**Background**

A brand that sells 1:18 radio-controlled cars online needs a steering servo as a spare part. A receiver tells it an angle, and its shaft turns there and holds. Owners fit it at home, without adjustment. It is posted in a padded envelope, and units that arrive dead, leak or burn out come back at the brand's cost. Yearly volume is 200,000.

**Goals**

- Stall torque 0.177 N·m and speed 500°/s at 6 V; 0.06 N·m held for minutes.
- Travel 90° each way, commanded by pulses of 1 to 2 ms.
- At most 4.8 W drawn at stall from the receiver's 4.8 to 6 V supply.
- Factory cost of US$3.50 or less.
- Survives a 1 m drop in its envelope and arrives with its shaft centred.

**Constraints**

- The car's tray has two 2 mm screws 33 mm apart. The shaft stands on the line between them, 9.75 mm from one.
- At most 16 mm wide, 43 mm long over the mounting points and 35 mm high, shaft included.
- At most 20 g with its lead.
- The steering horn fits a standard 4.6 mm, 21-tooth spline and is held by a 1.7 mm thread-forming screw. A servo saver in the car's linkage takes knocks.
- The lead reaches a receiver 180 mm away and ends in a three-way socket for 0.64 mm square pins at 2.54 mm pitch.
- Outdoor use from -10 to 50 °C, with spray and puddles; splash-proof to IPX4.
- The maker is a plastics moulder with a hand-assembly line. Its moulds for plastic open in one straight direction, without side cores, and all wires are soldered by hand.

**Design reasoning**

**What the steering asks of 16 mm**

1. **Loads.** At stall, a horn of 10 mm radius pushes with 177 / 10 = 17.7 N. Seal and sensor drag take an estimated 7 N·mm more, so the last gear carries 184 N·mm. Holding 0.06 N·m is a third of stall, which is a question of heat.

2. **Motor.** I choose a bought brushed motor, 10 mm across, 8 mm over its flats and 12 mm long. It gives 1.2 N·mm at stall and 19,000 rpm unloaded, on 6 V and 0.8 A. It is ordered with a can rated to 130 °C, since a long hold in hot air may bring it to 120 °C. A brushless motor would need three phases of drive, which the cost aim does not allow.

3. **The motor stands upright.** With its bosses it is 13.5 mm long. Laid across a case at the 16 mm limit, with 1.05 mm walls, it leaves 0.4 mm for a pinion. Laid lengthwise it needs a right-angle gear pair. Upright, every mesh is a plain spur mesh. The case comes out 14 × 27.5 mm, with the output at one end and the motor at the other.

**Getting 217:1 between two axes**

4. **Five meshes.** The ratios are 2.3, 3.5, 3, 3 and 3, together 217.35:1. With four meshes, three steps of 3:1 leave 8:1 for the first. A 10-tooth pinion of module 0.2 then needs an 80-tooth wheel 16 mm across, as wide as the whole permitted case.

5. **Shared axes.** The second and fourth gears turn on one steel pin, and the third gear and the output on the shaft axis 7.2 mm away. Separate axes for these four would add two more spacings, 14.4 mm, and the case would no longer fit between screws 33 mm apart. The first gear has its own pin and is inverted, with its pinion below its wheel, so that the second wheel lies at the floor and the rest stack above it.

6. **Torque and speed.** With 0.1 ohm in the motor bridge and an assumed 74% gear efficiency, 1.184 × 217.35 × 0.74 - 7 = 183 N·mm, against 177. Unloaded, 19,000 / 217.35 = 87 rpm, or 524°/s, before friction. Both margins are small.

7. **Moulded teeth.** Cut metal gears would be stronger, but five of them do not suit the cost aim. The last mesh carries 184 / 5.4 = 34 N on teeth of module 0.4 and 3 mm face. With a form factor of 0.4, that is 34 / (3 × 0.4 × 0.4) = 71 MPa. Plain acetal yields at about 65 MPa, so the last two gears are glass-filled: PA6 for the fourth and PBT for the output, which swells little when wet. The weaker, moist PA6, breaks at about 110 MPa at 20 °C but at less when hot, so stalls in 50 °C air are to be tested. Upstream, nylon and acetal alternate, because unlike plastics wear each other less.

8. **The middle pin is held at both ends.** The last mesh presses about 5.9 mm above the floor boss. Held only at the floor, the 1.2 mm pin would see over 1,000 MPa in bending. A socket in the top cover carries its upper end.

**The output shaft**

9. **Plain bearings.** Ball bearings add cost. The shaft runs in the cover on two greased lands, a 5.77 mm journal below the seal and the 4.6 mm neck above it, each with 0.08 mm of play. At worst the horn's 17.7 N puts about 33 N on the upper land and the last mesh 20 N more: 53 / (4.6 × 1.0) = 12 MPa, where the cover's ABS yields at about 30 MPa at 50 °C.

10. **Sensing.** A 5 kilohm potentiometer sits under the gear floor on the output axis. Its flatted 1.5 mm shaft plugs straight into the output gear, so no gear play lies between output and sensor. The third gear spins on the same shaft. The shaft does not bottom in its socket, so a push on the horn goes through the third gear's hub into the floor and not into the sensor.

11. **Stops.** A lug on the output gear meets ribs under the roof at 95° each way, past the commanded 90° and before the potentiometer's 105°. The contact is 1.0 × 1.55 mm at a radius of 4.9 mm: 177 / 4.9 / 1.55 = 23 MPa in a steady push, also below the ABS's yield. A hit at full speed is to be tested.

**A case that opens straight and stays dry**

12. **Three shells.** Two halves split lengthwise would run the seam through the shaft seal and the pin sockets. I use a middle case with a gear floor, closed by a cover at each end. Gears go in from above and electrics from below, and each shell leaves its mould in a straight line. Four 1.4 × 21 mm screws clamp the stack. The middle case, whose ribs grip the motor, is glass-filled PBT, because ABS is soft at the 120 °C that the can may reach. The covers do not touch the motor and are ABS.

13. **Seals.** A 4.6 × 0.8 mm O-ring round the neck has 0.625 mm of room, a squeeze of 22%. At each seam a 0.5 mm cord lies in a groove 0.37 mm deep, a squeeze of 26%. The seam rings run inside the screw holes, so the screws need no seals. A rubber grommet closes the lead's notch.

14. **Holding for the post.** Six crush ribs grip the motor, four of them on its flats so that it cannot turn. A post stands 0.25 mm under its tail and another 0.25 mm above its pinion, so a drop cannot drive either out. A washer-head screw clamps the potentiometer.

15. **Board and wires.** A 0.8 mm FR4 board, 11.4 × 12.9 mm, carries a controller, a 3.3 V regulator and a MOSFET bridge. After 1.5 s of stall it falls back to a third of the effort, which protects the motor from an owner's jammed steering. In frost the motor's copper would let a stall draw too much, so the controller, which has its own temperature sensor, limits the bridge in a stall: to 88% of full drive at -10 °C, rising evenly to 100% at 20 °C. The potentiometer's three wires are about 25 mm long and the motor's two about 18 mm, so they can be soldered with the board outside the case.

**Making**

- Shells, five gears and motor pinion: injection moulded. The screw holes in the middle case are cored from both ends.
- Gear seats are held in position within 0.1 mm, with the steel corrected after first shots. Running fits and seal faces also have closer bands than usual.
- Grommet: compression-moulded nitrile. It is the one moulding with a side core, and it is rubber.
- Board: etched, placed and reflowed. Labels: die-cut PET.
- Bought: motor, potentiometer, two steel pins, five screws, three O-rings, plug and wire.

**Assembly and service**

1. Press both pins into the middle case.
2. Press the pinion on the motor; push the motor, wired, in from below. The pinion passes a 3 mm hole.
3. Push in the wired potentiometer and drive its screw.
4. Thread the grommet on the lead, solder eight wires to the board, and fold board and grommet in.
5. Send a 1.5 ms pulse and turn the potentiometer's shaft until the motor stops.
6. Grease and stack the second, first, third and fourth gears, then the output gear with its lug midway between the stops.
7. Add the shaft ring and upper seam ring, then the top cover.
8. Fit the bottom cover with its ring and drive four screws from below.
9. Test travel, trim the controller's limit to the measured stall current and, last, test centre, where the shaft stays; stick on the labels and wind the lead round the case.

The same four screws open it for repair.

**Check against the brief**

- Stall torque and speed: to be tested. The 183 N·mm rests on the assumed efficiency.
- 0.06 N·m for minutes: to be tested in 50 °C air. The motor makes 0.28² × 7.5 = 0.59 W with its copper at 20 °C, and 0.59 × 1.39 = 0.82 W at 120 °C. If 0.59 W warms its can by an estimated 50 °C, 0.82 W warms it by about 70 °C, to 120 °C in 50 °C air, where ABS is soft. The middle case's glass-filled PBT stays stiff to about 200 °C, and the motor's can is rated to 130 °C. This is the main risk, since the warming is an estimate and leaves the motor only 10 °C. Before release case and motor must together pass the hold in 50 °C air.
- Travel: met mechanically, 90° each way with stops at 95°. The response to pulses, and the centre that spares owners any adjustment, are to be tested, since the control program has still to run on a board.
- Stall power: not yet shown. At 20 °C a nominal motor draws (6 / 7.6 + 0.006) × 6 = 4.77 W against 4.8 W, which leaves no room for its winding's tolerance. The controller's limit must therefore be trimmed to the current measured in each final test. Frost is as close: at -10 °C the copper has about 12% less resistance, and at full drive a stall would draw some 5.4 W until it warms. The controller's limit makes that 0.88 × 5.4 = 4.8 W, and the motor's mean current, 0.88 × 6 / 6.7 = 0.79 A, is that of a stall at 20 °C, so the torque is kept. Before release the servo must pass a stall at -10 °C.
- Size: met, 14.4 × 39 × 31.2 mm against 16 × 43 × 35 mm, side sticker included.
- Mass: by estimate 16.6 g plus about 2.5 g of wire, 19.1 g against 20 g. That is too close to call until a sample is weighed.
- Tray, spline and plug: met. Holes 33 mm apart, shaft 16.5 - 6.75 = 9.75 mm from one; 4.6 mm, 21 teeth, 1.4 mm pilot; three ways at 2.54 mm.
- Lead: met, just over 200 mm for 180 mm.
- IPX4: to be tested. The seals depend on the closer bands, so first samples get a leak test.
- Drop, with the shaft still centred after it, and operation from -10 to 50 °C: to be tested.
- Cost: not costed. Prices for 200,000 a year must be added up against US$3.50 before release. Moulded gears, plain bearings, a brushed motor and straight-pull moulds serve it.

Open weak spots: the output has an estimated 2.5° of play, since tighter moulded bores would bind; the brand has still to say whether its car can steer with that. With every tolerance at its worst, a mesh can briefly lose continuous contact, so the gear seats' 0.1 mm must be narrowed or the teeth lengthened. There is no clutch, so the car's servo saver is essential.

design.py (build123d, millimetres) builds the pieces and their assembly, and ends with product, the parts list, where each made piece names the folder of its shop programs. Its other words: bodies: what moves as one, the first standing still; joins: how the copies of a body hold; joints: a tree, each at 0 in the pose drawn; couples: gears, screws, belts and cables; cables: drawn only; order: each copy with the way it comes from, and how far; show: about six seconds of the product at work; part_of: the larger machine; yearly: how many are made in a year; spec: the ratings, loads, sizes and flows of such a product; drives: what moves each axis; tolerances: datums, sizes and fits that matter, by piece. Part 1 of 2:

FILE: design.py
"""Mini hobby servo: three moulded shells, a five-mesh spur train, motor, potentiometer and control board."""

from collections import namedtuple
from math import acos, atan2, cos, degrees, hypot, pi, radians, sin, sqrt, tan

from build123d import *


# ---- Case. The output shaft stands at x = y = 0; shells and gears are drawn at their height above the base.
WIDTH, LENGTH, CORNER, EDGE, SEAM_BREAK = 14.0, 27.5, 1.0, 0.4, 0.12
LOWER_SEAM, UPPER_SEAM, DECK, TURRET = 3.5, 18.2, 24.0, 28.0
WALL, FLOOR, BASE, DRAFT, INNER_BLEND = 1.05, 1.1, 1.2, 0.6, 0.3
FILM = 0.1  # the labels, and the depth of the deck label's field
SLOPE = tan(radians(DRAFT))
SPAN = LENGTH - WIDTH  # between the centres of the two round ends of the inside
CASE_Y, REAR = -SPAN / 2, WIDTH / 2
FLARE = (UPPER_SEAM - LOWER_SEAM) * SLOPE  # draft makes the middle case this much wider, a side, at its open end
ROOM_R = WIDTH / 2 - WALL  # the inside at both seams
GEAR_FLOOR = UPPER_SEAM - 0.35
ROOF_T = 0.95
CEILING, ROOF, UNDER_FLOOR = DECK - FLOOR - FILM, TURRET - ROOF_T, GEAR_FLOOR - FLOOR

TAB_Z, TAB_T, TAB_L, TAB_ROOT, TAB_TIP, TAB_CORNER, TAB_EDGE = 19.5, 1.8, 5.75, 11.4, 9.8, 0.8, 0.25
MOUNT_HOLE, MOUNT_PITCH = 2.6, 33.0  # for 2 mm screws
LOBE_R, ROOT_BLEND, LOBE_BLEND = WIDTH / 2 - 0.06, 0.3, 0.5
SMALL_LOBE_R = 3.6
COLLAR_D, COLLAR_H, PIMPLE_D, PIMPLE_H, COLLAR_SLANT = 6.4, 0.3, 2.5, 0.25, 35
DIMPLE_Y, DIMPLE_D, DIMPLE_DEPTH, PIP_D, PIP_H = -4.6, 2.1, 0.25, 0.8, 0.2
FIELD_W, FIELD_L, FIELD_Y = 11.2, 7.2, -15.0
LABEL_W, LABEL_L, LABEL_Y, LABEL_CORNER = 7.5, 5.2, -15.8, 0.6
STICKER_D, STICKER_Y, STICKER_Z = 12.0, -5.4, 12.0
RELIEF, RELIEF_DEPTH, RELIEF_CORNER = 3.6, 0.6, 1.6

# ---- Case screws
SCREW_D, SCREW_L, SCREW_PITCH, SCREW_THREAD_L, HEAD_D, HEAD_H, SCREW_INSET = 1.4, 21.0, 0.45, 5.0, 2.5, 0.5, 1.5
SCREW_CLEAR, SCREW_PILOT, PILOT_DEPTH = 1.5, 1.15, 4.3
SCREW_WAIST = 14.5  # where the two core pins of a screw hole meet
SCREWS = [(x * (WIDTH / 2 - SCREW_INSET), CASE_Y + y * (LENGTH / 2 - SCREW_INSET)) for x in (1, -1) for y in (1, -1)]

# ---- Seals and locating lips
CORD, GROOVE_W, GROOVE_DEPTH = 0.5, 0.72, 0.37  # a cord within 0.05 is squeezed by 17 to 32%, and fills 72% of the groove, 87% at most
LIP_R, LIP_T, LIP_H, LEAD_IN = ROOM_R - 0.04, 1.2, 0.8, 0.3
SHAFT_CORD, GLAND_D, GLAND_H, GLAND_TOP, SEAL_BOSS_D = 0.8, 5.85, 1.1, 27.3, 7.9  # the turning seal is squeezed by more than the shaft's side play, and not stretched
NOTCH_W, NOTCH_H, FLANGE, FLANGE_T, GROMMET_SQUEEZE = 5.4, 2.9, 0.7, 0.8, 0.2
LEAD_WEB = 0.6  # the grommet's slot follows the ribbon, and narrows to this between its wires

# ---- Gear train. Each mesh: module, pinion teeth, wheel teeth, pinion shift, addenda of pinion and wheel in modules, centre distance, wheel's underside, wheel's face
# The contact ratio is 1.1 to 1.3 with the bores' play taken up, and over 1.05 with the centres 0.1 apart.
# At stall one tooth bears 28 MPa in mesh 3's nylon pinion, 36 in the acetal third gear, and 70 in the glass-filled last mesh.
Mesh = namedtuple("Mesh", "module pinion wheel shift addenda centres z face")
PIN_OFFSET = 7.2
MESH_1 = Mesh(0.2, 10, 23, 0.4, (0.9, 1.3), 3.3, 19.45, 1.0)
MESH_2 = Mesh(0.25, 12, 42, 0.4, (0.95, 1.2), 6.8, 18.4, 0.8)
MESH_3 = Mesh(0.3, 12, 36, 0.35, (0.95, 1.05), PIN_OFFSET, 19.45, 1.05)
MESH_4 = Mesh(0.45, 8, 24, 0.4, (0.9, 1.0), PIN_OFFSET, 20.8, 1.7)
MESH_5 = Mesh(0.4, 9, 27, 0.2, (1.0, 0.9), PIN_OFFSET, 22.75, 3.0)
PRESSURE_ANGLE, BACKLASH, SWEEP_ROOM = radians(22.5), 0.04, 0.35
TIP_CLEARANCE = 0.22  # modules
THRUST, THRUST_WIDTH, END_PLAY, RUNNING, BORE_BREAK = 0.12, 0.55, 0.1, 0.05, 0.1  # a thrust collar; play along and across a pin
WEB_R, WEB_RECESS = (1.5, 4.3), 0.12
GEAR_GATE, GEAR_GATE_D = (3.0, -0.25), 0.8  # in the web; the fourth gear's weld line then runs up the middle of a tooth
FIRST_GATE, GATE_WELL_D, GATE_WELL_DEPTH = (-1.3, 0), 0.9, 0.3  # the first gear's gate lies in a well, so that its stub stays under the thrust face

# ---- Axes and gear pins (ISO 2338)
OUTPUT_AXIS, MIDDLE_AXIS, MOTOR_AXIS = (0, 0), (0, -PIN_OFFSET), (0, -14.2)
REACH = MIDDLE_AXIS[1] - MOTOR_AXIS[1]
ALONG = (MESH_2.centres**2 - MESH_1.centres**2 + REACH**2) / (2 * REACH)
FIRST_AXIS = (sqrt(MESH_2.centres**2 - ALONG**2), MIDDLE_AXIS[1] - ALONG)
MIDDLE_PIN_D, MIDDLE_PIN_L, MIDDLE_PIN_Z, MIDDLE_BOSS_D = 1.2, 12.0, 15.4, 3.2
FIRST_PIN_D, FIRST_PIN_L, FIRST_PIN_Z, FIRST_BOSS_D = 1.0, 5.0, 17.0, 2.2
FIRST_BOSS, FIRST_TOP_D = (FIRST_AXIS[0] + 0.2, FIRST_AXIS[1] - 0.45), 2.8  # in the top cover, set back from the fourth wheel
PRESS, SOCKET_PLAY, FIRST_SOCKET_PLAY, SOCKET_ROOM = 0.01, 0.02, 0.08, 0.15

# ---- Heights between which each gear's hub runs
FIRST_HUB = (UPPER_SEAM + END_PLAY / 2, MESH_1.z + MESH_1.face)
SECOND_HUB = (MESH_2.z, MESH_4.z - END_PLAY / 2)
THIRD_HUB = (MESH_3.z, MESH_5.z - END_PLAY / 2)
FOURTH_HUB = (MESH_4.z, MESH_5.z + MESH_5.face + 2 * THRUST)
BOSS_TOP, MIDDLE_BOSS_TOP = THIRD_HUB[0] - END_PLAY / 2, SECOND_HUB[0] - END_PLAY / 2
SHAFT_BOSS, SHAFT_BOSS_D = (0, 0.4), 3.7  # set back from the second wheel
GATE_POST, GATE_POST_D = (-3.0, -14.2), 1.6  # on the gear floor, clear of all wheels

# ---- Output
SPLINE_D, SPLINE_TOP, HORN_HOLE = 4.6, 31.2, 1.4  # the standard 4.6 mm 21-tooth horn spline of small servos, with the pilot for a 1.7 thread-forming horn screw
SPLINE_TEETH, SPLINE_DEPTH, HORN_HOLE_DEPTH = 21, 0.22, 4.2
JOURNAL_PLAY, WELL_R, WELL_DEPTH = 0.08, 4.1, 1.2  # the cover's bearing boss reaches into a well in the wheel
GEAR_TOP = MESH_5.z + MESH_5.face
SEAL_BOSS_Z, SHOULDER_Z = GEAR_TOP - WELL_DEPTH + END_PLAY, GLAND_TOP - GLAND_H
LUG_R, LUG_ROOM, LUG_ANGLE, STOP_ANGLE = (WELL_R, 5.65), 0.15, 28, 20  # the lug overlaps each rib by 1.0 in height
TRAVEL, OVERTRAVEL = 90, 5  # degrees each way

# ---- Motor, potentiometer and board
MOTOR_D, MOTOR_FLATS, MOTOR_L, MOTOR_FACE, MOTOR_SHAFT_D, MOTOR_FLAT, MOTOR_PAD_D = 10.0, 8.0, 12.0, 16.5, 1.0, 0.35, 7.6
MOTOR_BOSS_D, MOTOR_BOSS_H, MOTOR_TAIL_D, MOTOR_TAIL_H, MOTOR_TAG_X, MOTOR_TAG_L = 4.0, 0.7, 3.5, 0.8, 3.5, 1.8
PINION_Z, PINION_L, PINION_HUB_D, PINION_HUB_L, PINION_PASS = 19.3, 1.25, 2.55, 1.5, 3.0
KEEPER_D, STACK_PLAY = 1.6, 0.25  # a post over the pinion; room under the motor and over the board and pinion, so that both seams close
POT_D, POT_FLATS, POT_H, POT_SHAFT_D, POT_SHAFT_TOP, POT_FLAT, POT_FLAT_Z = 10.0, 9.0, 4.0, 1.5, 26.0, 0.4, 23.4
POT_TAG_Y, POT_TAG_PITCH, POT_TAG_L, POT_TRAVEL = 3.0, 1.8, 1.2, 210
POT_SCREW, POT_SCREW_L, POT_HEAD_D, POT_HEAD_H, POT_BOSS_D, POT_CLAMP = (3.4, -5.3), 3.5, 4.0, 0.9, 3.0, 0.05  # its boss ends POT_CLAMP short, so that the head bears on the potentiometer
RIB_T, RIB_LEAD, POT_RIB_Y, MOTOR_RIB_X, PARTITION_Z = 1.2, 1.2, 1.4, 1.8, 11.3
CRUSH, LAND_PLAY, CREST_LEAD, MOTOR_CREST_Z, POT_CREST_Z = 0.1, 0.08, 0.6, 12.6, 14.4  # crests stand this far into what they grip, and crush
KEY_CREST_Z = 24.6  # the two in the output gear take up the play on the shaft's flat, and push on with about 15 N
RIB_END = ROOM_R + WALL / 3  # ribs run this far into the side walls
PARTITION_Y = MOTOR_AXIS[1] + MOTOR_D / 2 + 0.2 + RIB_T / 2
BOARD_Z, BOARD_T, BOARD_R, BOARD_REAR, BOARD_FRONT, BOARD_LEDGE = 5.55, 0.8, 5.7, 4.1, -8.8, 0.6
BOARD_SHOULDER = (4.7, -7.65)  # inner corner of the two notches that lie against the partition's legs
BOARD_POSTS, POST_SIZE = [(x, y) for x in (5.0, -5.0) for y in (0, -6.0)], (1.0, 1.4)
LEAD_PAD_Y, WIRE_PAD_Y, PAD_PITCH, WIRE_PAD_PITCH = 2.3, 0.6, 1.7, 1.5
SENSOR_PAD_X, MOTOR_PAD_X = 2.3, -3.1  # the middles of their rows

# ---- Lead and plug
LEAD_D, LEAD_PITCH, LEAD_Z = 1.2, 1.25, LOWER_SEAM + NOTCH_H / 2
SENSOR_WIRE_D, SENSOR_WIRE_Z, MOTOR_WIRE_D, MOTOR_WIRE_Z, WIRE_BEND = 0.6, 9.1, 0.7, 2.6, 2.6
LOOP_Y, LOOP_R, LOOP_PITCH = -3.6, 3.4, 0.8  # the spare length of the potentiometer's wires
PLUG_W, PLUG_T, PLUG_L, PLUG_PITCH, PLUG_CAVITY = 7.8, 2.6, 14.0, 2.54, 1.7  # three-way receiver socket for 0.64 square pins


def bearing_to(a, b):
    """Direction from axis a to axis b, in degrees."""
    return degrees(atan2(b[1] - a[1], b[0] - a[0]))


def polar(r, angle):
    return r * cos(angle), r * sin(angle)


def level(z):
    return Plane.XY.offset(z)


def toothed(module, teeth, shift, turn, addendum, dedendum):
    """Involute spur outline with round roots; one tooth points along turn."""
    pitch_r = module * teeth / 2
    base_r, tip_r, root_r = pitch_r * cos(PRESSURE_ANGLE), pitch_r + module * (addendum + shift), pitch_r - module * (dedendum - shift)
    start_r = max(base_r, root_r + 0.3 * module)
    thickness = module * (pi / 2 + 2 * shift * tan(PRESSURE_ANGLE)) - BACKLASH / 2

    def half(r):
        roll = acos(min(base_r / r, 1))
        return thickness / (2 * pitch_r) + tan(PRESSURE_ANGLE) - PRESSURE_ANGLE - tan(roll) + roll

    radii = [start_r + (tip_r - start_r) * t for t in (0, 0.12, 0.35, 0.65, 1)]
    step = 2 * pi / teeth
    with BuildSketch(mode=Mode.PRIVATE) as outline:
        with BuildLine():
            for k in range(teeth):
                a = radians(turn) + k * step
                Spline(*[polar(r, a - half(r)) for r in radii])
                ThreePointArc(polar(tip_r, a - half(tip_r)), polar(tip_r, a), polar(tip_r, a + half(tip_r)))
                Spline(*[polar(r, a + half(r)) for r in reversed(radii)])
                ThreePointArc(polar(start_r, a + half(start_r)), polar(root_r, a + step / 2), polar(start_r, a + step - half(start_r)))
        make_face()
    return outline.sketch


def pinion_outline(mesh, turn):
    own, mate = mesh.addenda
    return toothed(mesh.module, mesh.pinion, mesh.shift, turn, own, mate + TIP_CLEARANCE)


def pinion_tip(mesh):
    return mesh.module * (mesh.pinion / 2 + mesh.shift + mesh.addenda[0])


def wheel_outline(mesh, axis, driver):
    mate, own = mesh.addenda
    shift = mesh.centres / mesh.module - (mesh.pinion + mesh.wheel) / 2 - mesh.shift
    return toothed(mesh.module, mesh.wheel, shift, bearing_to(axis, driver) + 180 / mesh.wheel, own, mate + TIP_CLEARANCE)


def inside(radius, z):
    """The round-ended outline that rooms, lips and seal grooves follow."""
    with BuildSketch(level(z), mode=Mode.PRIVATE) as outline:
        with Locations((0, CASE_Y)):
            SlotCenterToCenter(SPAN, 2 * radius, rotation=90)
    return outline.sketch


def band(inner, outer, z):
    return inside(outer, z) - inside(inner, z)


def outside(z, more=0.0):
    with BuildSketch(level(z), mode=Mode.PRIVATE) as outline:
        with Locations((0, CASE_Y)):
            RectangleRounded(WIDTH + 2 * more, LENGTH + 2 * more, CORNER + more)
    return outline.sketch


def discs(places, d, z):
    with BuildSketch(level(z), mode=Mode.PRIVATE) as outline:
        with Locations(*places):
            Circle(d / 2)
    return outline.sketch


def sector(radii, start, sweep, z):
    with BuildSketch(level(z), mode=Mode.PRIVATE) as outline:
        with BuildLine():
            inner, outer = (CenterArc((0, 0), r, start, sweep) for r in radii)
            Line(inner @ 0, outer @ 0)
            Line(inner @ 1, outer @ 1)
        make_face()
    return outline.sketch


def rim(part, axis, d, z):
    """The circular edges of diameter d about an axis, at height z."""
    return part.edges().filter_by(GeomType.CIRCLE).filter_by(lambda e: abs(e.radius - d / 2) < 0.02 and (e.arc_center - Vector(*axis, z)).length < 0.01)


def room(outline, height, blend):
    """The drafted space that a core leaves, rounded at its far end."""
    with BuildPart(mode=Mode.PRIVATE) as part:
        extrude(outline, height, taper=DRAFT)
        fillet(part.edges().group_by(Axis.Z)[-1 if height > 0 else 0], blend)
    return part.part


def turret():
    """The two lobes, blended where they meet, with their rounded top edge."""
    with BuildSketch(level(DECK - FLOOR), mode=Mode.PRIVATE) as plan:
        Circle(LOBE_R + LOBE_BLEND)
        with Locations(MIDDLE_AXIS):
            Circle(SMALL_LOBE_R + LOBE_BLEND)
        offset(amount=-LOBE_BLEND)
    return room(plan.sketch, TURRET - DECK + FLOOR, EDGE)


def root_blend(radius):
    """The cove between a lobe and the deck."""
    wall, foot = radius - 0.03, radius + ROOT_BLEND - 0.03
    with BuildPart(mode=Mode.PRIVATE) as part:
        with BuildSketch(Plane.XZ):
            with BuildLine():
                cove = RadiusArc((foot, DECK), (wall, DECK + ROOT_BLEND), ROOT_BLEND)
                Polyline(cove @ 1, (radius - ROOT_BLEND, DECK + ROOT_BLEND), (radius - ROOT_BLEND, DECK - 0.2), (foot, DECK - 0.2), cove @ 0)
            make_face()
        revolve(axis=Axis.Z)
    return part.part


def make_top_cover():
    with BuildPart() as cover:
        extrude(outside(TAB_Z), UPPER_SEAM - TAB_Z, taper=DRAFT)
        extrude(outside(TAB_Z), DECK - TAB_Z, taper=DRAFT)
        fillet(cover.edges().group_by(Axis.Z)[-1], EDGE)
        chamfer(cover.edges().group_by(Axis.Z)[0], SEAM_BREAK)
        flat_deck = cover.faces().sort_by(Axis.Z)[-1]

        # Mounting tabs
        with BuildPart(mode=Mode.PRIVATE) as tab:
            with BuildSketch(level(TAB_Z)) as plan:
                Polygon((-TAB_ROOT / 2, REAR - WALL / 2), (TAB_ROOT / 2, REAR - WALL / 2), (TAB_TIP / 2, REAR + TAB_L), (-TAB_TIP / 2, REAR + TAB_L), align=None)
                fillet(plan.vertices().group_by(Axis.Y)[-1], TAB_CORNER)
            extrude(amount=TAB_T, taper=2 * DRAFT)
            fillet(tab.edges().group_by(Axis.Z)[-1].filter_by(lambda e: e.center().Y > REAR), TAB_EDGE)
            extrude(discs([(0, CASE_Y + MOUNT_PITCH / 2)], MOUNT_HOLE, TAB_Z), TAB_T, taper=-DRAFT, mode=Mode.SUBTRACT)
            with BuildSketch(Plane.YZ):  # the cove at its root
                with Locations((REAR - 0.03, TAB_Z + TAB_T)):
                    Rectangle(2 * ROOT_BLEND, 2 * ROOT_BLEND)
                    with Locations((ROOT_BLEND, ROOT_BLEND)):
                        Circle(ROOT_BLEND, mode=Mode.SUBTRACT)
            extrude(amount=TAB_ROOT / 2 - 2 * TAB_EDGE, both=True)
        add([tab.part, tab.part.rotate(Axis((0, CASE_Y, 0), (0, 0, 1)), 180)])

        # Turret with its collar, the pimple over the middle pin and the dimple between the lobes; the label's field
        add(turret())
        add(root_blend(LOBE_R) & Solid.extrude(flat_deck.translate((0, 0, -FILM)), (0, 0, FLOOR)))
        with Locations(MIDDLE_AXIS):
            add(root_blend(SMALL_LOBE_R))
        extrude(discs([OUTPUT_AXIS], COLLAR_D, TURRET), COLLAR_H, taper=COLLAR_SLANT)
        extrude(discs([MIDDLE_AXIS], PIMPLE_D, TURRET), PIMPLE_H, taper=COLLAR_SLANT)
        extrude(discs([(0, DIMPLE_Y)], DIMPLE_D, TURRET), -DIMPLE_DEPTH, taper=COLLAR_SLANT, mode=Mode.SUBTRACT)
        extrude(discs([(0, DIMPLE_Y)], PIP_D, TURRET - DIMPLE_DEPTH), PIP_H)
        with BuildSketch(level(DECK)):
            with Locations((0, FIELD_Y)):
                RectangleRounded(FIELD_W, FIELD_L, ROOT_BLEND)
        extrude(amount=-FILM, mode=Mode.SUBTRACT)

        # Gear room
        add(room(inside(ROOM_R, UPPER_SEAM), CEILING - UPPER_SEAM, INNER_BLEND), mode=Mode.SUBTRACT)
        for axis, radius in ((OUTPUT_AXIS, LOBE_R), (MIDDLE_AXIS, SMALL_LOBE_R)):
            add(room(discs([axis], 2 * (radius - WALL), CEILING - WALL), ROOF - CEILING + WALL, INNER_BLEND), mode=Mode.SUBTRACT)

        # The output's bearing: a wide land on the greased side of the seal and a narrow one over it; the two stop ribs
        extrude(discs([OUTPUT_AXIS], SEAL_BOSS_D, SEAL_BOSS_Z), ROOF - SEAL_BOSS_Z, taper=-DRAFT)
        stop, stop_z = TRAVEL + OVERTRAVEL + LUG_ANGLE / 2, GEAR_TOP + LUG_ROOM
        for start in (90 + stop, 90 - stop - STOP_ANGLE):
            extrude(sector((SEAL_BOSS_D / 2 - 0.2, LOBE_R - WALL + 0.2), start, STOP_ANGLE, stop_z), ROOF - stop_z + INNER_BLEND, dir=(0, 0, 1))
        extrude(discs([OUTPUT_AXIS], SPLINE_D + JOURNAL_PLAY, SEAL_BOSS_Z), TURRET, mode=Mode.SUBTRACT)
        extrude(discs([OUTPUT_AXIS], GLAND_D, SEAL_BOSS_Z), GLAND_TOP - SEAL_BOSS_Z, mode=Mode.SUBTRACT)
        chamfer(rim(cover, OUTPUT_AXIS, GLAND_D, SEAL_BOSS_Z), LEAD_IN)

        # Sockets for the tops of the gear pins; the first pin's is tied to the wall by a rib
        middle_z, first_z = FOURTH_HUB[1] + END_PLAY, FIRST_HUB[1] + END_PLAY
        extrude(discs([MIDDLE_AXIS], MIDDLE_BOSS_D, middle_z), ROOF - middle_z, taper=-DRAFT)
        extrude(discs([FIRST_BOSS], FIRST_TOP_D, first_z), CEILING - first_z, taper=-DRAFT)
        with BuildSketch(level(first_z + LEAD_IN)):
            with Locations(FIRST_BOSS):
                Rectangle(RIB_END - FIRST_BOSS[0], RIB_T, align=(Align.MIN, Align.CENTER))
        extrude(amount=CEILING - first_z)
        for axis, d, z, top in ((MIDDLE_AXIS, MIDDLE_PIN_D + SOCKET_PLAY, middle_z, MIDDLE_PIN_Z + MIDDLE_PIN_L), (FIRST_AXIS, FIRST_PIN_D + FIRST_SOCKET_PLAY, first_z, FIRST_PIN_Z + FIRST_PIN_L)):
            extrude(discs([axis], d, z), top + SOCKET_ROOM - z, mode=Mode.SUBTRACT)
            chamfer(rim(cover, axis, d, z), LEAD_IN / 2)

        # The post that keeps the pinion on the motor shaft
        keeper_z = PINION_Z + PINION_L + STACK_PLAY
        extrude(discs([MOTOR_AXIS], KEEPER_D, keeper_z), CEILING - keeper_z, taper=-DRAFT)

        # Pilot holes for the case screws
        extrude(discs(SCREWS, SCREW_PILOT, UPPER_SEAM), PILOT_DEPTH, taper=DRAFT, mode=Mode.SUBTRACT)
        extrude(discs(SCREWS, SCREW_CLEAR, UPPER_SEAM), LEAD_IN, taper=45, mode=Mode.SUBTRACT)
    return cover.part


def notch(y, more=0.0, lower=0.0):
    """The outline of the lead's notch in the rear wall, open toward the bottom cover."""
    with BuildSketch(Plane.XZ.offset(-y), mode=Mode.PRIVATE) as outline:
        with Locations((0, LOWER_SEAM - lower)):
            Rectangle(NOTCH_W + 2 * more, NOTCH_H + more + lower, align=(Align.CENTER, Align.MIN))
        fillet(outline.vertices().group_by(Axis.Y)[-1], FLANGE + more)
    return outline.sketch


def rib(x0, x1, y, z):
    """A drafted rib across the room that hangs from the gear floor down to z."""
    with BuildPart(mode=Mode.PRIVATE) as part:
        with BuildSketch(level(z)):
            with Locations(((x0 + x1) / 2, y)):
                Rectangle(abs(x1 - x0), RIB_T)
        extrude(amount=UNDER_FLOOR + FLOOR / 4 - z, taper=-DRAFT)
    return part.part


def crest(tip, foot, z, top):
    """A crush rib of V section that points to -x. It stands from z, where it leads in, to top."""
    with BuildPart(mode=Mode.PRIVATE) as part:
        with BuildSketch(level(z)):
            Polygon((tip, 0), (foot, tip - foot), (foot, foot - tip), align=None)
        extrude(amount=top - z)
        with BuildSketch(Plane.XZ):
            Polygon((tip, z), (foot, z), (tip, z + CREST_LEAD), align=None)
        extrude(amount=RIB_T, both=True, mode=Mode.SUBTRACT)
    return part.part


def grip_rib(seat, root, z, crest_z):
    """A rib along +x from the gear floor down to z. Its land guides what reaches out to seat, and its crest grips it."""
    land = seat + LAND_PLAY
    with BuildPart(mode=Mode.PRIVATE) as part:
        add(rib(seat - LEAD_IN, root, 0, z))
        with BuildSketch(Plane.XZ):
            Polygon((0, UPPER_SEAM), (0, z), (land + LEAD_IN, z), (land, z + RIB_LEAD), (land, UPPER_SEAM), align=None)
        extrude(amount=RIB_T, both=True, mode=Mode.SUBTRACT)
        add(crest(seat - CRUSH, land + CRUSH, crest_z, UNDER_FLOOR + FLOOR / 4))
    return part.part


def make_middle_case():
    with BuildPart() as case:
        extrude(outside(LOWER_SEAM, FLARE), UPPER_SEAM - LOWER_SEAM, taper=DRAFT)
        chamfer(case.edges().group_by(Axis.Z)[0], SEAM_BREAK)
        add(room(inside(ROOM_R, LOWER_SEAM), UNDER_FLOOR - LOWER_SEAM, INNER_BLEND), mode=Mode.SUBTRACT)

        # Gear floor: a locating lip at each end, the seal's groove, thrust bosses and the gate's post
        with BuildPart(mode=Mode.PRIVATE) as lip:
            extrude(inside(LIP_R, UPPER_SEAM), LIP_H)
            chamfer(lip.edges().group_by(Axis.Z)[-1], LEAD_IN)
            with Locations((0, CASE_Y, UPPER_SEAM)):  # the wheels pass between the two ends
                Box(WIDTH, SPAN + 1, 2 * LIP_H, mode=Mode.SUBTRACT)
        add(lip.part)
        extrude(inside(LIP_R - LIP_T, GEAR_FLOOR), DECK - GEAR_FLOOR, mode=Mode.SUBTRACT)
        extrude(discs([FIRST_AXIS], 2 * (pinion_tip(MESH_2) + SWEEP_ROOM), GEAR_FLOOR), DECK - GEAR_FLOOR, mode=Mode.SUBTRACT)  # the first gear's pinion turns here
        extrude(band(LIP_R, LIP_R + GROOVE_W, UPPER_SEAM - GROOVE_DEPTH), GROOVE_DEPTH, dir=(0, 0, 1), mode=Mode.SUBTRACT)
        for place, d, top in ((SHAFT_BOSS, SHAFT_BOSS_D, BOSS_TOP), (GATE_POST, GATE_POST_D, BOSS_TOP), (MIDDLE_AXIS, MIDDLE_BOSS_D, MIDDLE_BOSS_TOP), (FIRST_AXIS, FIRST_BOSS_D, UPPER_SEAM)):
            extrude(discs([place], d, GEAR_FLOOR), top - GEAR_FLOOR, taper=DRAFT)

        # Motor seat: a pad for its face, a partition, two ribs on each flat of the can, which keep it from turning, and one on each round side
        extrude(discs([MOTOR_AXIS], MOTOR_PAD_D, MOTOR_FACE), UNDER_FLOOR - MOTOR_FACE)
        add(rib(-RIB_END, RIB_END, PARTITION_Y, PARTITION_Z))
        with Locations(MOTOR_AXIS):
            with PolarLocations(0, 2, start_angle=90):
                with Locations((0, MOTOR_RIB_X), (0, -MOTOR_RIB_X)):
                    add(grip_rib(MOTOR_FLATS / 2, MOTOR_D / 2 + LEAD_IN, PARTITION_Z, MOTOR_CREST_Z))
            with PolarLocations(0, 2):
                add(grip_rib(MOTOR_D / 2, RIB_END, PARTITION_Z, MOTOR_CREST_Z))

        # Ribs that grip the potentiometer by its flats and round ends
        pot_z = UNDER_FLOOR - POT_H - 0.2
        with PolarLocations(0, 2):
            with Locations((0, POT_RIB_Y), (0, -POT_RIB_Y)):
                add(grip_rib(POT_FLATS / 2, ROOM_R + 0.1, pot_z, POT_CREST_Z))
        with PolarLocations(0, 2, start_angle=90):
            add(grip_rib(POT_D / 2, RIB_END, pot_z, POT_CREST_Z))

        # The boss of the screw whose head clamps the potentiometer to the floor; it joins the side wall, behind the sticker
        boss_z = UNDER_FLOOR - POT_H + POT_CLAMP
        with BuildPart(mode=Mode.PRIVATE) as boss:
            with BuildSketch(level(boss_z)):
                with Locations(POT_SCREW):
                    Circle(POT_BOSS_D / 2)
                    Rectangle(RIB_END - POT_SCREW[0], POT_BOSS_D, align=(Align.MIN, Align.CENTER))
            extrude(amount=POT_H, taper=-DRAFT)
            extrude(discs([OUTPUT_AXIS], POT_D + 2 * LAND_PLAY, boss_z + POT_H), -POT_H, taper=-DRAFT, mode=Mode.SUBTRACT)
        add(boss.part)
        extrude(discs([POT_SCREW], SCREW_PILOT, boss_z), PILOT_DEPTH, taper=DRAFT, mode=Mode.SUBTRACT)
        extrude(discs([POT_SCREW], SCREW_CLEAR, boss_z), LEAD_IN, taper=45, mode=Mode.SUBTRACT)

        # Ribs that hold the board down, and the partition's legs that hold it back
        for side in (1, -1):
            for y in (POT_RIB_Y, PARTITION_Y + RIB_T - 0.2):
                add(rib(side * (BOARD_R - BOARD_LEDGE), side * RIB_END, y, BOARD_Z + BOARD_T + STACK_PLAY))
            add(rib(side * (BOARD_SHOULDER[0] + 0.35), side * RIB_END, PARTITION_Y, BOARD_Z - 0.5))

        # Pin sockets, bores, screw holes and the lead's notch
        extrude(discs([MIDDLE_AXIS], MIDDLE_BOSS_D, MIDDLE_PIN_Z - FLOOR), GEAR_FLOOR - MIDDLE_PIN_Z + FLOOR / 2, taper=-DRAFT)
        for axis, d, z, top in ((MIDDLE_AXIS, MIDDLE_PIN_D, MIDDLE_PIN_Z, MIDDLE_BOSS_TOP), (FIRST_AXIS, FIRST_PIN_D, FIRST_PIN_Z, UPPER_SEAM)):
            extrude(discs([axis], d - PRESS, z), DECK - z, mode=Mode.SUBTRACT)
            chamfer(rim(case, axis, d - PRESS, top), BORE_BREAK)
        extrude(discs([OUTPUT_AXIS], POT_SHAFT_D + RUNNING, UNDER_FLOOR), DECK - UNDER_FLOOR, mode=Mode.SUBTRACT)
        chamfer(rim(case, OUTPUT_AXIS, POT_SHAFT_D + RUNNING, UNDER_FLOOR), LEAD_IN)
        extrude(discs([MOTOR_AXIS], MOTOR_BOSS_D + SOCKET_PLAY, MOTOR_FACE), MOTOR_BOSS_H + END_PLAY, mode=Mode.SUBTRACT)
        extrude(discs([MOTOR_AXIS], PINION_PASS, MOTOR_FACE), UPPER_SEAM - MOTOR_FACE, mode=Mode.SUBTRACT)
        for z in (LOWER_SEAM, UPPER_SEAM):
            extrude(discs(SCREWS, SCREW_CLEAR, SCREW_WAIST), z - SCREW_WAIST, taper=-DRAFT, mode=Mode.SUBTRACT)
        extrude(notch(BOARD_REAR), REAR, dir=(0, 1, 0), mode=Mode.SUBTRACT)
    return case.part


def make_bottom_cover():
    with BuildPart() as cover:
        extrude(outside(LOWER_SEAM, FLARE), -LOWER_SEAM, taper=2 * DRAFT)
        fillet(cover.edges().group_by(Axis.Z)[0], TAB_EDGE)
        with BuildSketch():  # corner reliefs, which seat the screw heads
            with Locations((0, CASE_Y)):
                with GridLocations(WIDTH, LENGTH, 2, 2):
                    RectangleRounded(2 * RELIEF, 2 * RELIEF, RELIEF_CORNER)
        extrude(amount=RELIEF_DEPTH, mode=Mode.SUBTRACT)

        # Locating lip, room and seal groove
        extrude(inside(LIP_R, LOWER_SEAM), LIP_H)
        chamfer(cover.edges().group_by(Axis.Z)[-1], LEAD_IN)
        add(room(inside(LIP_R - LIP_T, LOWER_SEAM + LIP_H), BASE - LOWER_SEAM - LIP_H, 2 * INNER_BLEND), mode=Mode.SUBTRACT)
        extrude(band(LIP_R, LIP_R + GROOVE_W, LOWER_SEAM - GROOVE_DEPTH), GROOVE_DEPTH, dir=(0, 0, 1), mode=Mode.SUBTRACT)
        with Locations((0, 0, LOWER_SEAM)):  # the lip stops short of the grommet
            Box(NOTCH_W + 2 * FLANGE + 0.4, REAR, LIP_H, align=(Align.CENTER, Align.MIN, Align.MIN), mode=Mode.SUBTRACT)

        # Four posts under the board, one under the motor's tail, and the screw holes
        with BuildSketch(level(BOARD_Z)):
            with Locations(*BOARD_POSTS):
                Rectangle(*POST_SIZE)
        extrude(amount=BASE / 2 - BOARD_Z, taper=-DRAFT)
        tail = MOTOR_FACE - MOTOR_L - MOTOR_TAIL_H - STACK_PLAY
        extrude(discs([MOTOR_AXIS], MOTOR_TAIL_D, BASE), tail - BASE, taper=2 * DRAFT)
        extrude(discs([MOTOR_AXIS], MOTOR_TAIL_D - 2 * FLOOR, tail), BASE - tail, mode=Mode.SUBTRACT)
        extrude(discs(SCREWS, SCREW_CLEAR + 0.1, 0), LOWER_SEAM, mode=Mode.SUBTRACT)
    return cover.part


def annulus(radii, z):
    return discs([(0, 0)], 2 * radii[1], z) - discs([(0, 0)], 2 * radii[0], z)


def compound_gear(axis, driver, driven, wheel_mesh, pinion_mesh, hub, pin_d):
    """A wheel with the next mesh's pinion on one face; the pinion ends in a thrust collar."""
    low, high = wheel_mesh.z, wheel_mesh.z + wheel_mesh.face
    upright = pinion_mesh.z > low
    pinion, collar_z = ((high, hub[1] - THRUST), hub[1] - THRUST) if upright else ((hub[0] + THRUST, low), hub[0])
    with BuildPart() as gear:
        extrude(Pos(Z=low) * wheel_outline(wheel_mesh, axis, driver), wheel_mesh.face)
        extrude(Pos(Z=pinion[0]) * pinion_outline(pinion_mesh, bearing_to(axis, driven)), pinion[1] - pinion[0])
        extrude(discs([(0, 0)], pin_d + 2 * THRUST_WIDTH, collar_z), THRUST)
        if upright:
            web = annulus(WEB_R, low) - discs([GEAR_GATE], GEAR_GATE_D, low)
            extrude(web, WEB_RECESS, dir=(0, 0, 1), mode=Mode.SUBTRACT)
        else:
            extrude(discs([FIRST_GATE], GATE_WELL_D, high), -GATE_WELL_DEPTH, mode=Mode.SUBTRACT)
        extrude(discs([(0, 0)], pin_d + RUNNING, hub[0]), hub[1] - hub[0], mode=Mode.SUBTRACT)
        chamfer([e for z in hub for e in rim(gear, (0, 0), pin_d + RUNNING, z)], BORE_BREAK)
    return gear.part


def make_first_gear():
    return compound_gear(FIRST_AXIS, MOTOR_AXIS, MIDDLE_AXIS, MESH_1, MESH_2, FIRST_HUB, FIRST_PIN_D)


def make_second_gear():
    return compound_gear(MIDDLE_AXIS, FIRST_AXIS, OUTPUT_AXIS, MESH_2, MESH_3, SECOND_HUB, MIDDLE_PIN_D)


def make_third_gear():
    return compound_gear(OUTPUT_AXIS, MIDDLE_AXIS, MIDDLE_AXIS, MESH_3, MESH_4, THIRD_HUB, POT_SHAFT_D)


def make_fourth_gear():
    return compound_gear(MIDDLE_AXIS, OUTPUT_AXIS, OUTPUT_AXIS, MESH_4, MESH_5, FOURTH_HUB, MIDDLE_PIN_D)


def flatted(d, flat, z):
    """The section of a shaft's end with one flat, at y = flat."""
    with BuildSketch(level(z), mode=Mode.PRIVATE) as outline:
        Circle(d / 2)
        with Locations((0, flat)):
            Rectangle(d, d, align=(Align.CENTER, Align.MIN), mode=Mode.SUBTRACT)
    return outline.sketch


def make_output_gear():
    spline_z = TURRET + COLLAR_H
    with BuildPart() as gear:
        extrude(Pos(Z=MESH_5.z) * wheel_outline(MESH_5, OUTPUT_AXIS, MIDDLE_AXIS), MESH_5.face)

        # The journal stands in a well; its shoulder closes the seal's gland, and the neck above carries the seal
        extrude(discs([(0, 0)], 2 * WELL_R, GEAR_TOP), -WELL_DEPTH, mode=Mode.SUBTRACT)
        extrude(discs([(0, 0)], GLAND_D - JOURNAL_PLAY, SHOULDER_Z), GEAR_TOP - WELL_DEPTH - SHOULDER_Z)
        chamfer(rim(gear, (0, 0), GLAND_D - JOURNAL_PLAY, SHOULDER_Z), BORE_BREAK)
        extrude(discs([(0, 0)], SPLINE_D, SHOULDER_Z), spline_z - SHOULDER_Z)

        with BuildPart(mode=Mode.PRIVATE) as spline:
            extrude(discs([(0, 0)], SPLINE_D, spline_z), SPLINE_TOP - spline_z)
            chamfer(spline.edges().sort_by(Axis.Z)[-1], LEAD_IN)
            with BuildSketch(level(spline_z)):
                with PolarLocations(SPLINE_D / 2, SPLINE_TEETH):
                    Polygon((-SPLINE_DEPTH, 0.06), (-SPLINE_DEPTH, -0.06), (SPLINE_DEPTH, -0.38), (SPLINE_DEPTH, 0.38), align=None)
            extrude(amount=SPLINE_TOP - spline_z, mode=Mode.SUBTRACT)
        add(spline.part)
        extrude(discs([(0, 0)], HORN_HOLE, SPLINE_TOP), -HORN_HOLE_DEPTH, mode=Mode.SUBTRACT)
        chamfer(rim(gear, (0, 0), HORN_HOLE, SPLINE_TOP), BORE_BREAK)

        # The stop lug, on two tooth gaps that never come into mesh
        extrude(sector(LUG_R, 90 - LUG_ANGLE / 2, LUG_ANGLE, MESH_5.z), ROOF - LUG_ROOM - MESH_5.z, dir=(0, 0, 1))

        # The potentiometer shaft slips into its socket and doesn't bottom: a push on the horn goes through the third gear's hub into the floor
        key_z, socket_top = POT_FLAT_Z + STACK_PLAY, POT_SHAFT_TOP + STACK_PLAY
        extrude(discs([(0, 0)], POT_SHAFT_D + RUNNING, MESH_5.z), key_z - MESH_5.z, mode=Mode.SUBTRACT)
        extrude(flatted(POT_SHAFT_D + RUNNING, POT_FLAT + LAND_PLAY, key_z), socket_top - key_z, mode=Mode.SUBTRACT)
        with GridLocations(POT_SHAFT_D / 2, 0, 2, 1):
            add(crest(POT_FLAT - CRUSH, POT_FLAT + LAND_PLAY + CRUSH, KEY_CREST_Z, socket_top + CRUSH), rotation=(0, 0, 90))
        extrude(discs([(0, 0)], POT_SHAFT_D + LEAD_IN, MESH_5.z), LEAD_IN, taper=45, mode=Mode.SUBTRACT)
    return gear.part


def make_motor_pinion():
    """Pressed on the motor shaft by its plain hub, and keyed by the shaft's flat."""
    with BuildPart() as pinion:
        extrude(pinion_outline(MESH_1, 0), PINION_L)
        extrude(discs([(0, 0)], PINION_HUB_D, -PINION_HUB_L), PINION_HUB_L)
        extrude(discs([(0, 0)], MOTOR_SHAFT_D - PRESS, -PINION_HUB_L), PINION_HUB_L, mode=Mode.SUBTRACT)
        chamfer(rim(pinion, (0, 0), MOTOR_SHAFT_D - PRESS, -PINION_HUB_L), BORE_BREAK)
        extrude(flatted(MOTOR_SHAFT_D - PRESS, MOTOR_FLAT, 0), PINION_L, mode=Mode.SUBTRACT)
    return pinion.part


def ribbon_section(y):
    with BuildSketch(Plane.XZ.offset(-y), mode=Mode.PRIVATE) as outline:
        with Locations((0, LEAD_Z)):
            Rectangle(2 * LEAD_PITCH, LEAD_WEB)
            with GridLocations(LEAD_PITCH, 0, 3, 1):
                Circle(LEAD_D / 2)
    return outline.sketch


def make_grommet():
    """Sits in the notch with a flange on each side of the wall. Notch and bottom cover squeeze it all round, onto the lead."""
    inner, outer = BOARD_REAR + 0.15, REAR + FLARE
    with BuildPart() as grommet:
        extrude(notch(inner, FLANGE, GROMMET_SQUEEZE), ROOM_R - inner, dir=(0, 1, 0))
        extrude(discs([(0, 0)], 2 * ROOM_R - 0.1, 0), DECK, mode=Mode.INTERSECT)  # the inner flange follows the round wall
        extrude(notch(inner, GROMMET_SQUEEZE, GROMMET_SQUEEZE), outer - inner, dir=(0, 1, 0))
        extrude(notch(outer, FLANGE, GROMMET_SQUEEZE), FLANGE_T, dir=(0, 1, 0))
        extrude(ribbon_section(0), 2 * REAR, dir=(0, 1, 0), mode=Mode.SUBTRACT)
    return grommet.part


def make_control_board():
    with BuildPart() as board:
        with BuildSketch() as plan:
            with BuildLine():
                rear_x, (x, y) = sqrt(BOARD_R**2 - BOARD_REAR**2), BOARD_SHOULDER
                Polyline((0, BOARD_FRONT), (x, BOARD_FRONT), (x, y), (BOARD_R, y), (BOARD_R, 0))
                RadiusArc((BOARD_R, 0), (rear_x, BOARD_REAR), -BOARD_R)
                Line((rear_x, BOARD_REAR), (0, BOARD_REAR))
                mirror(about=Plane.YZ)
            make_face()
            fillet(plan.vertices().filter_by(lambda v: hypot(abs(v.X) - x, v.Y - y) < 0.01), 0.5)
        extrude(amount=BOARD_T)
    return board.part


def make_deck_label():
    with BuildPart() as label:
        with BuildSketch():
            RectangleRounded(LABEL_W, LABEL_L, LABEL_CORNER)
        extrude(amount=FILM)
    return label.part


def make_side_sticker():
    with BuildPart() as sticker:
        extrude(discs([(0, 0)], STICKER_D, 0), FILM)
    return sticker.part


# ---- Bought parts


def make_motor():
    """Can with two flats, bearing bosses and solder tags; the mounting face is at z = 0."""
    with BuildPart() as motor:
        with BuildSketch():
            Circle(MOTOR_D / 2)
            Rectangle(MOTOR_D + 1, MOTOR_FLATS, mode=Mode.INTERSECT)
        extrude(amount=-MOTOR_L)
        fillet(motor.edges().group_by(Axis.Z)[-1], 0.4)
        extrude(discs([(0, 0)], MOTOR_BOSS_D, 0), MOTOR_BOSS_H)
        extrude(discs([(0, 0)], MOTOR_TAIL_D, -MOTOR_L), -MOTOR_TAIL_H)
        with Locations((MOTOR_TAG_X, 0, -MOTOR_L), (-MOTOR_TAG_X, 0, -MOTOR_L)):
            Box(1.2, 0.25, MOTOR_TAG_L, align=(Align.CENTER, Align.CENTER, Align.MAX))
        extrude(discs([(0, 0)], MOTOR_SHAFT_D + 0.04, -MOTOR_L), MOTOR_L + MOTOR_BOSS_H, mode=Mode.SUBTRACT)
        extrude(discs([(0, 0)], 6.6, -8.6), 7.2, mode=Mode.SUBTRACT)
    return motor.part


def make_motor_rotor():
    with BuildPart() as rotor:
        extrude(discs([(0, 0)], MOTOR_SHAFT_D, 0.1 - MOTOR_L), PINION_Z + PINION_L - MOTOR_FACE + MOTOR_L - 0.1)
        chamfer(rotor.edges().sort_by(Axis.Z)[-1], 0.1)
        with Locations((0, MOTOR_FLAT, PINION_Z - MOTOR_FACE)):
            Box(MOTOR_SHAFT_D, MOTOR_SHAFT_D, PINION_L, align=(Align.CENTER, Align.MIN, Align.MIN), mode=Mode.SUBTRACT)
        extrude(discs([(0, 0)], 6.2, -8.5), 7.0)  # armature
    return rotor.part


def make_potentiometer():
    """Body with two flats and three solder tags; the mounting face is at z = 0."""
    with BuildPart() as pot:
        with BuildSketch():
            Circle(POT_D / 2)
            Rectangle(POT_FLATS, POT_D + 1, mode=Mode.INTERSECT)
        extrude(amount=-POT_H)
        with Locations((0, POT_TAG_Y, -POT_H)):
            with GridLocations(POT_TAG_PITCH, 0, 3, 1):
                Box(0.9, 0.3, POT_TAG_L, align=(Align.CENTER, Align.CENTER, Align.MAX))
        extrude(discs([(0, 0)], POT_SHAFT_D + 0.04, 0), -POT_H, mode=Mode.SUBTRACT)
        extrude(discs([(0, 0)], 7.4, -1.2), -1.2, mode=Mode.SUBTRACT)
    return pot.part


def make_potentiometer_shaft():
    with BuildPart() as shaft:
        extrude(discs([(0, 0)], POT_SHAFT_D, -POT_H), POT_SHAFT_TOP - UNDER_FLOOR + POT_H)
        chamfer(shaft.edges().sort_by(Axis.Z)[-1], 0.2)
        with Locations((0, POT_FLAT, POT_FLAT_Z - UNDER_FLOOR)):
            Box(POT_SHAFT_D, POT_SHAFT_D, POT_H, align=(Align.CENTER, Align.MIN, Align.MIN), mode=Mode.SUBTRACT)
        extrude(discs([(0, 0)], 7.0, -1.25), -1.1)  # wiper carrier
    return shaft.part


def dowel(d, length):
    with BuildPart() as pin:
        extrude(discs([(0, 0)], d, 0), length)
        chamfer(pin.edges().filter_by(GeomType.CIRCLE), d / 10)
    return pin.part


def make_middle_pin():
    return dowel(MIDDLE_PIN_D, MIDDLE_PIN_L)


def make_first_pin():
    return dowel(FIRST_PIN_D, FIRST_PIN_L)


def forming_screw(head_d, head_h, length):
    with BuildPart() as screw:
        extrude(discs([(0, 0)], head_d, 0), head_h)
        fillet(screw.edges().sort_by(Axis.Z)[-1], 0.3)
        extrude(discs([(0, 0)], SCREW_D, 0), -length)
        chamfer(screw.edges().sort_by(Axis.Z)[0], 0.25)
        with BuildSketch(level(head_h)):  # cross recess, size 0
            Rectangle(1.5, 0.4)
            Rectangle(0.4, 1.5)
        extrude(amount=-0.45, mode=Mode.SUBTRACT)
    return screw.part


def make_case_screw():
    return forming_screw(HEAD_D, HEAD_H, SCREW_L)


def make_potentiometer_screw():
    return forming_screw(POT_HEAD_D, POT_HEAD_H, POT_SCREW_L)


def make_seam_ring():
    """An O-ring as it lies in its groove."""
    with BuildPart() as ring:
        with BuildSketch(Plane.XZ):
            with Locations((LIP_R + GROOVE_W / 2, 0)):
                Circle(CORD / 2)
        end = revolve(axis=Axis.Z, revolution_arc=180)
        add(end.rotate(Axis((0, CASE_Y, 0), (0, 0, 1)), 180))
        with BuildSketch(Plane.XZ):
            with GridLocations(2 * LIP_R + GROOVE_W, 0, 2, 1):
                Circle(CORD / 2)
        extrude(amount=SPAN)
    return ring.part


def make_shaft_ring():
    with BuildPart() as ring:
        Torus((SPLINE_D + SHAFT_CORD) / 2, SHAFT_CORD / 2)
    return ring.part


def make_plug_housing():
    """The wires enter at y = 0; two bevelled corners key it in the receiver."""
    with BuildPart() as plug:
        with BuildSketch(Plane.XZ) as section:
            Rectangle(PLUG_W, PLUG_T)
            chamfer(section.vertices().group_by(Axis.Y)[0], 0.5)
        extrude(amount=-PLUG_L)
        with GridLocations(PLUG_PITCH, 0, 3, 1):
            Box(PLUG_CAVITY, PLUG_L - 1, PLUG_CAVITY, align=(Align.CENTER, Align.MIN, Align.CENTER), mode=Mode.SUBTRACT)
            Box(0.9, PLUG_L, 0.9, align=(Align.CENTER, Align.MIN, Align.CENTER), mode=Mode.SUBTRACT)
            with Locations((0, PLUG_L - 5, 0)):  # latch windows
                Box(1.3, 3.0, PLUG_T, align=(Align.CENTER, Align.CENTER, Align.MAX), mode=Mode.SUBTRACT)
    return plug.part


def make_plug_contact():
    with BuildPart() as contact:
        with BuildSketch(Plane.XZ.offset(-1.5)):
            Rectangle(PLUG_CAVITY, PLUG_CAVITY)
            Rectangle(LEAD_D + 0.1, LEAD_D + 0.1, mode=Mode.SUBTRACT)
        extrude(amount=2.5 - PLUG_L)
    return contact.part


# ---- Wiring
PLUG_PLACE = Location((-11.0, -4.3, 15.9), (-18, 0, 0))  # tucked between the first turn of the lead and the case

# The middle (red) wire of the lead from the grommet to the plug: x, y, z, and the ribbon's roll, in degrees (90: white on top).
LEAD_WAY = [
    (-0.6, 9.9, 4.8, 180), (-1.7, 11.5, 4.7, 175), (-7.5, 15.8, 4.6, 145), (-8.1, 19.4, 7.2, 145), (-5, 20.6, 9.9, 140), (-0.3, 18, 11, 105), (4, 12.8, 11, 95), (8.4, 7.8, 11, 90),
    (11.3, 2.5, 11.4, 90), (13, -5, 11.5, 90), (12.5, -11.5, 11.7, 90), (10.3, -18, 12.2, 90), (7, -22, 12.6, 90), (1, -24.2, 12.9, 90), (-5.2, -23.6, 13.2, 90),
    (-9.8, -19.2, 13.9, 90), (-12.1, -12.5, 14.8, 90), (-15.3, -5.7, 15.7, 90), (-16.5, 1, 15.8, 90), (-14.3, 7.2, 16, 90), (-9, 10.3, 16.2, 90), (-1, 10.6, 16, 90),
    (5.9, 8.7, 15.8, 90), (9.4, 3, 15.8, 90), (10.7, -4, 15.8, 90), (10.8, -11.5, 15.9, 90), (9.7, -18, 16.1, 90), (6, -21.7, 16.4, 90),
    (0, -22.6, 16.7, 90), (-5.6, -22.1, 17, 90), (-8.6, -18.5, 17.3, 95), (-9.6, -12.5, 17.3, 135),
]


def cable(d, finish, points, first, last):
    """A wire on the case through points; first and last are its directions at the ends."""
    points = [Vector(p) for p in points]
    ways = [Vector(first), *((b - a).normalized() + (c - b).normalized() for a, b, c in zip(points, points[1:], points[2:])), Vector(last)]
    return {"d": d, "finish": finish, "through": [["case", [round(v, 2) for v in p], [round(v, 3) for v in w.normalized()]] for p, w in zip(points, ways)]}


def lead_wire(side, finish):
    """One wire of the ribbon: side 1 is the signal, 0 plus and -1 ground."""
    middle = [Vector(0, REAR + 1, LEAD_Z), *(Vector(p[:3]) for p in LEAD_WAY), PLUG_PLACE.position]
    points = [(side * PAD_PITCH, LEAD_PAD_Y, LEAD_Z), (side * LEAD_PITCH, ROOM_R - 0.5, LEAD_Z), (side * LEAD_PITCH, REAR + 1, LEAD_Z)]
    for before, here, after, (*_, roll) in zip(middle, middle[1:], middle[2:], LEAD_WAY):
        along = (after - before).normalized()
        left = Vector(0, 0, 1).cross(along).normalized()
        points.append(here + (left * cos(radians(roll)) + along.cross(left) * sin(radians(roll))) * side * LEAD_PITCH)
    mouth, crimp = ((PLUG_PLACE * Pos(side * PLUG_PITCH, y, 0)).position for y in (-0.5, 4))
    return cable(LEAD_D, finish, [*points, mouth, crimp], (0, 1, 0), crimp - mouth)


def wire(d, finish, *way):
    """A wire inside the case; way: points with their directions."""
    return {"d": d, "finish": finish, "through": [["case", [round(v, 2) for v in point], list(heading)] for point, heading in way]}


def sensor_wire(k, finish):
    """From a tag of the potentiometer round a spare loop over the board to its hole; 25 long, so that it is soldered with the board outside the case."""
    x, r, z = k * POT_TAG_PITCH, LOOP_R - k * LOOP_PITCH, SENSOR_WIRE_Z
    return wire(SENSOR_WIRE_D, finish,
                ((x, POT_TAG_Y, UNDER_FLOOR - POT_H - POT_TAG_L), (0, 0, -1)), ((x - WIRE_BEND / 2, POT_TAG_Y - 0.8 * WIRE_BEND, z), (-0.5, -0.8, 0)),
                ((-r, LOOP_Y, z), (0, -1, 0)), ((0, LOOP_Y - r, z), (1, 0, 0)), ((r, LOOP_Y, z), (0, 1, 0)),
                ((SENSOR_PAD_X - k * WIRE_PAD_PITCH, WIRE_PAD_Y, BOARD_Z + BOARD_T), (0, 0, -1)))

def motor_wire(side, finish):
    """From a tag of the motor along the bottom cover and up into the board's far end; 18 long, for the same reason."""
    pad_x, tag_z = MOTOR_PAD_X + side * WIRE_PAD_PITCH / 2, MOTOR_FACE - MOTOR_L - MOTOR_TAG_L + MOTOR_WIRE_D / 2
    return wire(MOTOR_WIRE_D, finish,
                ((side * MOTOR_TAG_X, MOTOR_AXIS[1], tag_z), (0, 1, 0)), ((side * MOTOR_TAG_X / 2, BOARD_FRONT, MOTOR_WIRE_Z), (-0.3 * side, 1, 0)),
                ((pad_x, WIRE_PAD_Y - WIRE_BEND, MOTOR_WIRE_Z), (0, 1, 0)), ((pad_x, WIRE_PAD_Y, BOARD_Z), (0, 0, 1)))


if __name__ == "__main__":
    screw, seam_ring, contact = make_case_screw(), make_seam_ring(), make_plug_contact()
    sticker_x = WIDTH / 2 + (UPPER_SEAM - STICKER_Z) * SLOPE
    assembly = Compound(children=[
        Location((0, 0, 0)) * make_middle_case(),  # Middle case-1
        Location((0, 0, 0)) * make_top_cover(),  # Top cover-1
        Location((0, 0, 0)) * make_bottom_cover(),  # Bottom cover-1
        Location((*OUTPUT_AXIS, 0)) * make_output_gear(),  # Output gear-1
        Location((*MIDDLE_AXIS, 0)) * make_fourth_gear(),  # Fourth gear-1
        Location((*OUTPUT_AXIS, 0)) * make_third_gear(),  # Third gear-1
        Location((*MIDDLE_AXIS, 0)) * make_second_gear(),  # Second gear-1
        Location((*FIRST_AXIS, 0)) * make_first_gear(),  # First gear-1
        Location((*MOTOR_AXIS, PINION_Z), bearing_to(MOTOR_AXIS, FIRST_AXIS)) * make_motor_pinion(),  # Motor pinion-1
        Location((*MOTOR_AXIS, MOTOR_FACE)) * make_motor(),  # Motor-1
        Location((*MOTOR_AXIS, MOTOR_FACE), bearing_to(MOTOR_AXIS, FIRST_AXIS)) * make_motor_rotor(),  # Motor rotor-1
        Location((*OUTPUT_AXIS, UNDER_FLOOR)) * make_potentiometer(),  # Potentiometer-1
        Location((*OUTPUT_AXIS, UNDER_FLOOR)) * make_potentiometer_shaft(),  # Potentiometer shaft-1
        Location((*POT_SCREW, UNDER_FLOOR - POT_H), (180, 0, 0)) * make_potentiometer_screw(),  # Potentiometer screw-1
        Location((*MIDDLE_AXIS, MIDDLE_PIN_Z)) * make_middle_pin(),  # Middle pin-1
        Location((*FIRST_AXIS, FIRST_PIN_Z)) * make_first_pin(),  # First pin-1
        Location((0, 0, BOARD_Z)) * make_control_board(),  # Control board-1
        Location((0, 0, 0)) * make_grommet(),  # Grommet-1
        Location((*OUTPUT_AXIS, GLAND_TOP - GLAND_H / 2)) * make_shaft_ring(),  # Shaft O-ring-1
        *[Location((0, 0, z - GROOVE_DEPTH / 2)) * seam_ring for z in (UPPER_SEAM, LOWER_SEAM)],  # Seam O-ring
        *[Location((x, y, RELIEF_DEPTH), (180, 0, 0)) * screw for x, y in SCREWS],  # Case screw
        Location((0, LABEL_Y, DECK - FILM)) * make_deck_label(),  # Deck label-1
        Location((sticker_x, STICKER_Y, STICKER_Z), (0, 90 - DRAFT, 0)) * make_side_sticker(),  # Side sticker-1
        PLUG_PLACE * make_plug_housing(),  # Plug housing-1
        *[PLUG_PLACE * Pos(k * PLUG_PITCH, 0, 0) * contact for k in (1, 0, -1)],  # Plug contact
    ])

MOTOR = "brushed DC motor 10 x 8 x 12, 6 V 0.8 A stall, 19000 rpm, 1.2 mN m stall, 1 mm flatted shaft, can rated to 130 C"
POTENTIOMETER = f"servo potentiometer 5 k, {POT_TRAVEL} degrees, 1.5 mm flatted shaft"
PLUG = "servo plug, 3-way 2.54 mm keyed housing with crimp contacts, 3 A"
UP, DOWN = [0, 0, 1], [0, 0, -1]
BORE_BAND, BEARING_BAND, JOURNAL_BAND, SEAT_ZONE, FACE_BAND = [-0.035, 0.03], [-0.03, 0.07], [-0.05, 0.03], 0.1, 0.05


def spindle(name, axis, z):
    return {"name": name, "type": "hinge", "on": "case", "moves": name, "at": [*axis, z], "axis": UP}


def gearing(follows, drive, mesh, pinion, wheel):
    return {"follows": follows, "drive": drive, "ratio": -mesh.wheel / mesh.pinion, "between": [pinion, wheel]}


product = {
    "name": "Mini hobby servo",
    "yearly": 200000,
    "part_of": "1:18 radio-controlled model car",
    "pieces": {
        "Top cover": {"folder": "top_cover", "material": "ABS", "finish": "black plastic"},
        "Middle case": {"folder": "middle_case", "material": "PBT-GF30", "finish": "black plastic"},  # stays stiff round the hot motor
        "Bottom cover": {"folder": "bottom_cover", "material": "ABS", "finish": "black plastic"},
        "Output gear": {"folder": "output_gear", "material": "PBT-GF30", "finish": "white plastic"},
        "Fourth gear": {"folder": "fourth_gear", "material": "PA6-GF30", "finish": "white plastic"},
        "Third gear": {"folder": "third_gear", "material": "acetal (POM)", "finish": "white plastic"},
        "Second gear": {"folder": "second_gear", "material": "PA6", "finish": "white plastic"},
        "First gear": {"folder": "first_gear", "material": "acetal (POM)", "finish": "white plastic"},
        "Motor pinion": {"folder": "motor_pinion", "material": "PA6", "finish": "white plastic"},
        "Control board": {"folder": "control_board", "material": "FR4", "finish": "green plastic"},
        "Grommet": {"folder": "grommet", "material": "rubber NBR", "finish": "black rubber"},
        "Deck label": {"folder": "deck_label", "material": "PET", "finish": "#b01c28 plastic"},
        "Side sticker": {"folder": "side_sticker", "material": "PET", "finish": "white plastic"},
        "Motor": {"bought": MOTOR, "material": "steel", "finish": "zinc steel", "grams": 3.2},
        "Motor rotor": {"bought": MOTOR, "material": "steel", "finish": "steel", "grams": 1.3},
        "Potentiometer": {"bought": POTENTIOMETER, "material": "PBT-GF30", "finish": "#5fb66a plastic", "grams": 0.7},
        "Potentiometer shaft": {"bought": POTENTIOMETER, "material": "brass", "finish": "brass", "grams": 0.3},
        "Middle pin": {"bought": "ISO2338 1.2x12"},
        "First pin": {"bought": "ISO2338 1x5"},
        "Case screw": {"bought": "thread-forming pan head screw for plastics 1.4 x 21, cross recess, nickel plated", "material": "steel", "finish": "nickel", "grams": 0.27,
                       "threads": [{"male": True, "d": SCREW_D, "pitch": -SCREW_PITCH, "from": [0, 0, SCREW_THREAD_L - SCREW_L], "to": [0, 0, -SCREW_L]}]},
        "Potentiometer screw": {"bought": "thread-forming washer head screw for plastics 1.4 x 3.5, head 4, cross recess, nickel plated", "material": "steel", "finish": "nickel", "grams": 0.08,
                                "threads": [{"male": True, "d": SCREW_D, "pitch": -SCREW_PITCH, "from": [0, 0, 0], "to": [0, 0, -POT_SCREW_L]}]},
        "Shaft O-ring": {"bought": "ORING 4.6x0.8", "material": "rubber NBR"},
        "Seam O-ring": {"bought": "O-ring 20 x 0.5 NBR, cord within 0.05", "material": "rubber NBR", "finish": "black rubber", "grams": 0.02},
        "Plug housing": {"bought": PLUG, "material": "PA6", "finish": "black plastic", "grams": 0.25},
        "Plug contact": {"bought": PLUG, "material": "phosphor bronze", "finish": "gold", "grams": 0.08},
    },
    "bodies": {
        "case": ["Middle case-1"],
        "output": ["Output gear-1", "Potentiometer shaft-1"],
        "fourth gear": ["Fourth gear-1"],
        "third gear": ["Third gear-1"],
        "second gear": ["Second gear-1"],
        "first gear": ["First gear-1"],
        "rotor": ["Motor rotor-1", "Motor pinion-1"],
    },
